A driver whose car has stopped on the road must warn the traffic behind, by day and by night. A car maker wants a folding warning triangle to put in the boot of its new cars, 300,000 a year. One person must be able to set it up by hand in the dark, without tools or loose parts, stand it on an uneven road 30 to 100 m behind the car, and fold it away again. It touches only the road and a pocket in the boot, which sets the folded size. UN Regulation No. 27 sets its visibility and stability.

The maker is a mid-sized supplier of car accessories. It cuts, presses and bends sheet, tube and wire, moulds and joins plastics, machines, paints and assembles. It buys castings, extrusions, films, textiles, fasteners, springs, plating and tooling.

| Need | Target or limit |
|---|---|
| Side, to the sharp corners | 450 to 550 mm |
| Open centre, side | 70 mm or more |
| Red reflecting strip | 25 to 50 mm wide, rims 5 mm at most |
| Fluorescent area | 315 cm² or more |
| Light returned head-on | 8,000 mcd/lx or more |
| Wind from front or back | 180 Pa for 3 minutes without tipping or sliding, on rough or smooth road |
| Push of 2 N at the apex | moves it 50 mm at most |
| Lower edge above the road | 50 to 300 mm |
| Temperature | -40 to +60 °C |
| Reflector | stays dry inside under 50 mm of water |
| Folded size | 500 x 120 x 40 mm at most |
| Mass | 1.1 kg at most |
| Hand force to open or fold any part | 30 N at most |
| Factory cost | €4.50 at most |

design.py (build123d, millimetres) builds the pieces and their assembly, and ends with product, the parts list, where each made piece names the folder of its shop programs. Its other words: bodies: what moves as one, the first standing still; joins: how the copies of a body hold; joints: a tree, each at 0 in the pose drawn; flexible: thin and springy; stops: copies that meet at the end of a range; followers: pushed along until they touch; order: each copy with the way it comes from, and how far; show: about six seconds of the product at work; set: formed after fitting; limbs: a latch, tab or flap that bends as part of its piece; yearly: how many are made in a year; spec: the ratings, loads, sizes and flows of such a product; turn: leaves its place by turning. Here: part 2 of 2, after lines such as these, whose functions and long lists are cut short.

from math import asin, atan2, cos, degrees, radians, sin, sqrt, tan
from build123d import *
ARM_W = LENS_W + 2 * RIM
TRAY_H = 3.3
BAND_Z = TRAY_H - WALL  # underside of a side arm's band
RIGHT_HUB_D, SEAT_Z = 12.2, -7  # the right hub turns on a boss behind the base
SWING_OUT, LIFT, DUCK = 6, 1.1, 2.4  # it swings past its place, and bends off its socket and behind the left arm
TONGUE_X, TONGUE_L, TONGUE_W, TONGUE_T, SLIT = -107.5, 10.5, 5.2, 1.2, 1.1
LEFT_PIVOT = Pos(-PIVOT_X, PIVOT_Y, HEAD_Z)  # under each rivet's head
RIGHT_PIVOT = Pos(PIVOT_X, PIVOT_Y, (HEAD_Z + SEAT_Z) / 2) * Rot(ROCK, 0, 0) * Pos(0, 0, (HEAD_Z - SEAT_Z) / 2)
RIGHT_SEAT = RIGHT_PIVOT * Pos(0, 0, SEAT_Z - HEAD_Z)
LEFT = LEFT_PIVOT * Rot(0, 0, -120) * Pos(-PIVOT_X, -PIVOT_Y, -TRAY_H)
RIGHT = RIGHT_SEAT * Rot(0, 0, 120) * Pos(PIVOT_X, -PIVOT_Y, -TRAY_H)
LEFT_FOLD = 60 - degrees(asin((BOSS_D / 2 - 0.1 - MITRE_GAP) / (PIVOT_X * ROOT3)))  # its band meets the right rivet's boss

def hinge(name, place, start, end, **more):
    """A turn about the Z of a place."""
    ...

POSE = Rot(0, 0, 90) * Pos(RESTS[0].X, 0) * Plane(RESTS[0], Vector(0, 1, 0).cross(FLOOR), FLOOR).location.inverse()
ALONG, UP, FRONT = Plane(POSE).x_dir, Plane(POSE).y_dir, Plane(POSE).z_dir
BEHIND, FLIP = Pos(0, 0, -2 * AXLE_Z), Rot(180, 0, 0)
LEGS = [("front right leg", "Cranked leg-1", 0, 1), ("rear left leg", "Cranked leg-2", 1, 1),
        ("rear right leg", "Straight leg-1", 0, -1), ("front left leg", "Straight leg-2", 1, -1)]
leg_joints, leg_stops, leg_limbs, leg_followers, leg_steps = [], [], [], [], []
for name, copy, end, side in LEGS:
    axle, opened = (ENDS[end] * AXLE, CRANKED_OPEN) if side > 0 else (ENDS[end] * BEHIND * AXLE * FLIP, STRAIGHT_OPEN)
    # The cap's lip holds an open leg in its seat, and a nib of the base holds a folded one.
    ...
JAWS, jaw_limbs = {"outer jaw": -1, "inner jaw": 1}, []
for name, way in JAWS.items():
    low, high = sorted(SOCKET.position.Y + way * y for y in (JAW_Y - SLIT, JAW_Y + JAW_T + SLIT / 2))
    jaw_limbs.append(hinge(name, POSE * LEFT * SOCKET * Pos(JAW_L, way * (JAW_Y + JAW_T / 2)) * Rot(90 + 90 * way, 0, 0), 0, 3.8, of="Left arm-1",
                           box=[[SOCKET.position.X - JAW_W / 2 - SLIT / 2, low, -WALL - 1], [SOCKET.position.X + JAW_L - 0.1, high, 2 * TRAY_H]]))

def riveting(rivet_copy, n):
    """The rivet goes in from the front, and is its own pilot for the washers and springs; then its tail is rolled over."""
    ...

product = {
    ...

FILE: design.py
    "pieces": {
        "Base": {"folder": "base", "material": "ABS", "finish": "#ff7a55 plastic", "set": True},  # the four orange pieces are fluorescent
        "Left arm": {"folder": "left_arm", "material": "ABS", "finish": "#ff7a55 plastic"},
        "Right arm": {"folder": "right_arm", "material": "ABS", "finish": "#ff7a55 plastic"},
        "End cap": {"folder": "end_cap", "material": "ABS", "finish": "#ff7a55 plastic"},
        "Lens": {"folder": "lens", "material": "acrylic", "finish": "#f5303f plastic"},  # it is a clear red
        "Cranked leg": {"folder": "cranked_leg", "material": "mild steel S235", "finish": "black paint"},  # drawn wire, dip coated
        "Straight leg": {"folder": "straight_leg", "material": "mild steel S235", "finish": "black paint"},
        "Ballast plate": {"folder": "ballast_plate", "material": "mild steel S235", "finish": "zinc steel"},
        "Short rivet": {"folder": "short_rivet", "material": "cold-heading steel C10C", "finish": "zinc steel", "set": True},
        "Long rivet": {"folder": "long_rivet", "material": "cold-heading steel C10C", "finish": "zinc steel", "set": True},
        "Disc spring": {"bought": "disc spring pack, two 15 x 5.2 x 0.5 rim to rim, 2.0 free, 250 N at 1.4, zinc flake", "material": "spring steel",
                        "finish": "zinc steel", "flexible": True},
        "Washer": {"bought": "ISO7089 M5", "finish": "zinc steel"},
        "Tail washer": {"bought": "plain washer 3.7 x 8 x 0.5, zinc plated", "material": "mild steel S235", "finish": "zinc steel"},
    },
    "bodies": {"base": ["Base-1"], "left arm": ["Left arm-1", "Lens-2"], "right arm": ["Right arm-1", "Lens-3"],
               "right pivot": ["Washer-2"],  # it turns with the hub, and stays square to the rivet while the arm bends
               **{name: [copy] for name, copy, *_ in LEGS}},
    "joins": [["Lens-1", "Base-1", "weld"], ["Lens-2", "Left arm-1", "weld"], ["Lens-3", "Right arm-1", "weld"],  # ultrasonic
              ["End cap-1", "Base-1", "weld"], ["End cap-2", "Base-1", "weld"],
              ["Base-1", "Ballast plate-1", "stake"], ["Short rivet-1", "Tail washer-1", "stake"], ["Long rivet-1", "Tail washer-2", "stake"]],
    "joints": [  # to fold it: lift the right tip off its socket, swing it out and bend it back; fold the left arm, then the right one
        hinge("left arm", POSE * LEFT_PIVOT * FLIP, 0, LEFT_FOLD, type="hinge", on="base", moves="left arm",
              after={"right arm": -SWING_OUT, "right arm's bend": DUCK}, holds_by=["Left arm-1", "Base-1"], lifted=True),
        hinge("right arm", POSE * RIGHT_PIVOT, -SWING_OUT, 60, type="hinge", on="base", moves="right pivot", after={"left arm": LEFT_FOLD},
              holds_by=["Base-1", "Right arm-1"], lifted=True),
        hinge("right arm's bend", POSE * RIGHT_SEAT * Rot(0, 0, 120) * Rot(-90, 0, 0), -LIFT, DUCK, type="hinge", on="right pivot", moves="right arm",
              flexes="Right arm-1", after={"right arm": -SWING_OUT}, lifted=True),
        *leg_joints,
    ],
    "stops": [*[{"joint": "left arm", "at": angle, "between": ["Left arm-1", "Base-1"]} for angle in (0, LEFT_FOLD)],
              *[{"joint": "right arm", "at": angle, "between": ["Right arm-1", "Base-1"]} for angle in (-SWING_OUT, 60)], *leg_stops],
    "limbs": [
        hinge("tongue", POSE * LEFT * Pos(TONGUE_X, 0, BAND_Z) * Rot(-90, 0, 0), 0, 3.5, of="Left arm-1",
              box=[[TONGUE_X - TONGUE_L - 0.05, ARM_W / 2 + SLIT / 2, 0], [TONGUE_X, ARM_W / 2 + TONGUE_W + 1.5 * SLIT, 4]]),
        *jaw_limbs, *leg_limbs,
    ],
    "followers": [*[{"joint": name, "between": [name, "Right arm-1"], "toward": -1} for name in JAWS],
                  {"joint": "tongue", "between": ["tongue", "Base-1"], "toward": -1}, *leg_followers],
    "order": [
        {"put": ["Ballast plate-1"]},
        {"put": ["Base-1"], "from": FRONT, "travel": 30},  # its pegs pass through the plate, and are then hot staked
        {"put": ["Lens-1"], "from": FRONT, "travel": 20},
        {"group": "left", "steps": [{"put": ["Left arm-1"]}, {"put": ["Lens-2"], "from": FRONT, "travel": 10}]},
        {"group": "right", "steps": [{"put": ["Right arm-1"]}, {"put": ["Lens-3"], "from": Plane(POSE * RIGHT).z_dir, "travel": 10}]},
        *leg_steps,
        {"put": ["End cap-1", "End cap-2"], "from": -UP, "travel": 15},
        {"put": ["@left"], "turn": {"at": (POSE * LEFT_PIVOT).position, "axis": -FRONT, "angle": 20}, "from": FRONT, "travel": 30},
        *riveting("Short rivet-1", 1),
        # The right arm is riveted while folded, and latched afterwards
        {"put": ["@right"], "turn": {"at": (POSE * RIGHT_SEAT * Pos(0, RIGHT_HUB_D / 2)).position, "axis": ALONG, "angle": 1.5},
         "from": ALONG + UP, "travel": 80},
        *riveting("Long rivet-1", 2),
    ],
    "show": [
        {"move": {"right arm's bend": -LIFT}, "seconds": 0.2},
        {"move": {"right arm": -SWING_OUT}, "seconds": 0.2},
        {"move": {"right arm's bend": DUCK}, "seconds": 0.2},
        {"move": {"left arm": LEFT_FOLD}, "seconds": 0.8},
        {"move": {"right arm's bend": 0}, "seconds": 0.1},
        {"move": {"right arm": 60}, "seconds": 0.8},
        {"move": {"right arm": -SWING_OUT}, "seconds": 0.8},
        {"move": {"right arm's bend": DUCK}, "seconds": 0.1},
        {"move": {"left arm": 0}, "seconds": 0.8},
        {"move": {"right arm's bend": -LIFT}, "seconds": 0.2},
        {"move": {"right arm": 0}, "seconds": 0.2},
        {"move": {"right arm's bend": 0}, "seconds": 0.2},
        {"move": {joint["name"]: joint["range"][1] for joint in leg_joints}, "seconds": 1.6},
    ],
    # The road rule asks for 2 N at the apex and a wind of 180 Pa, which is 5.5 N on each arm.
    "spec": {"size": [424, 455, 33], "grams": 1080,
             "loads": [{"on": copy, "newtons": 5.5, "way": -FRONT, "at": (POSE * arm * Pos(0, ARM_W / 2, TRAY_H)).position}
                       for copy, arm in (("Left arm-1", LEFT), ("Right arm-1", RIGHT))]},
}
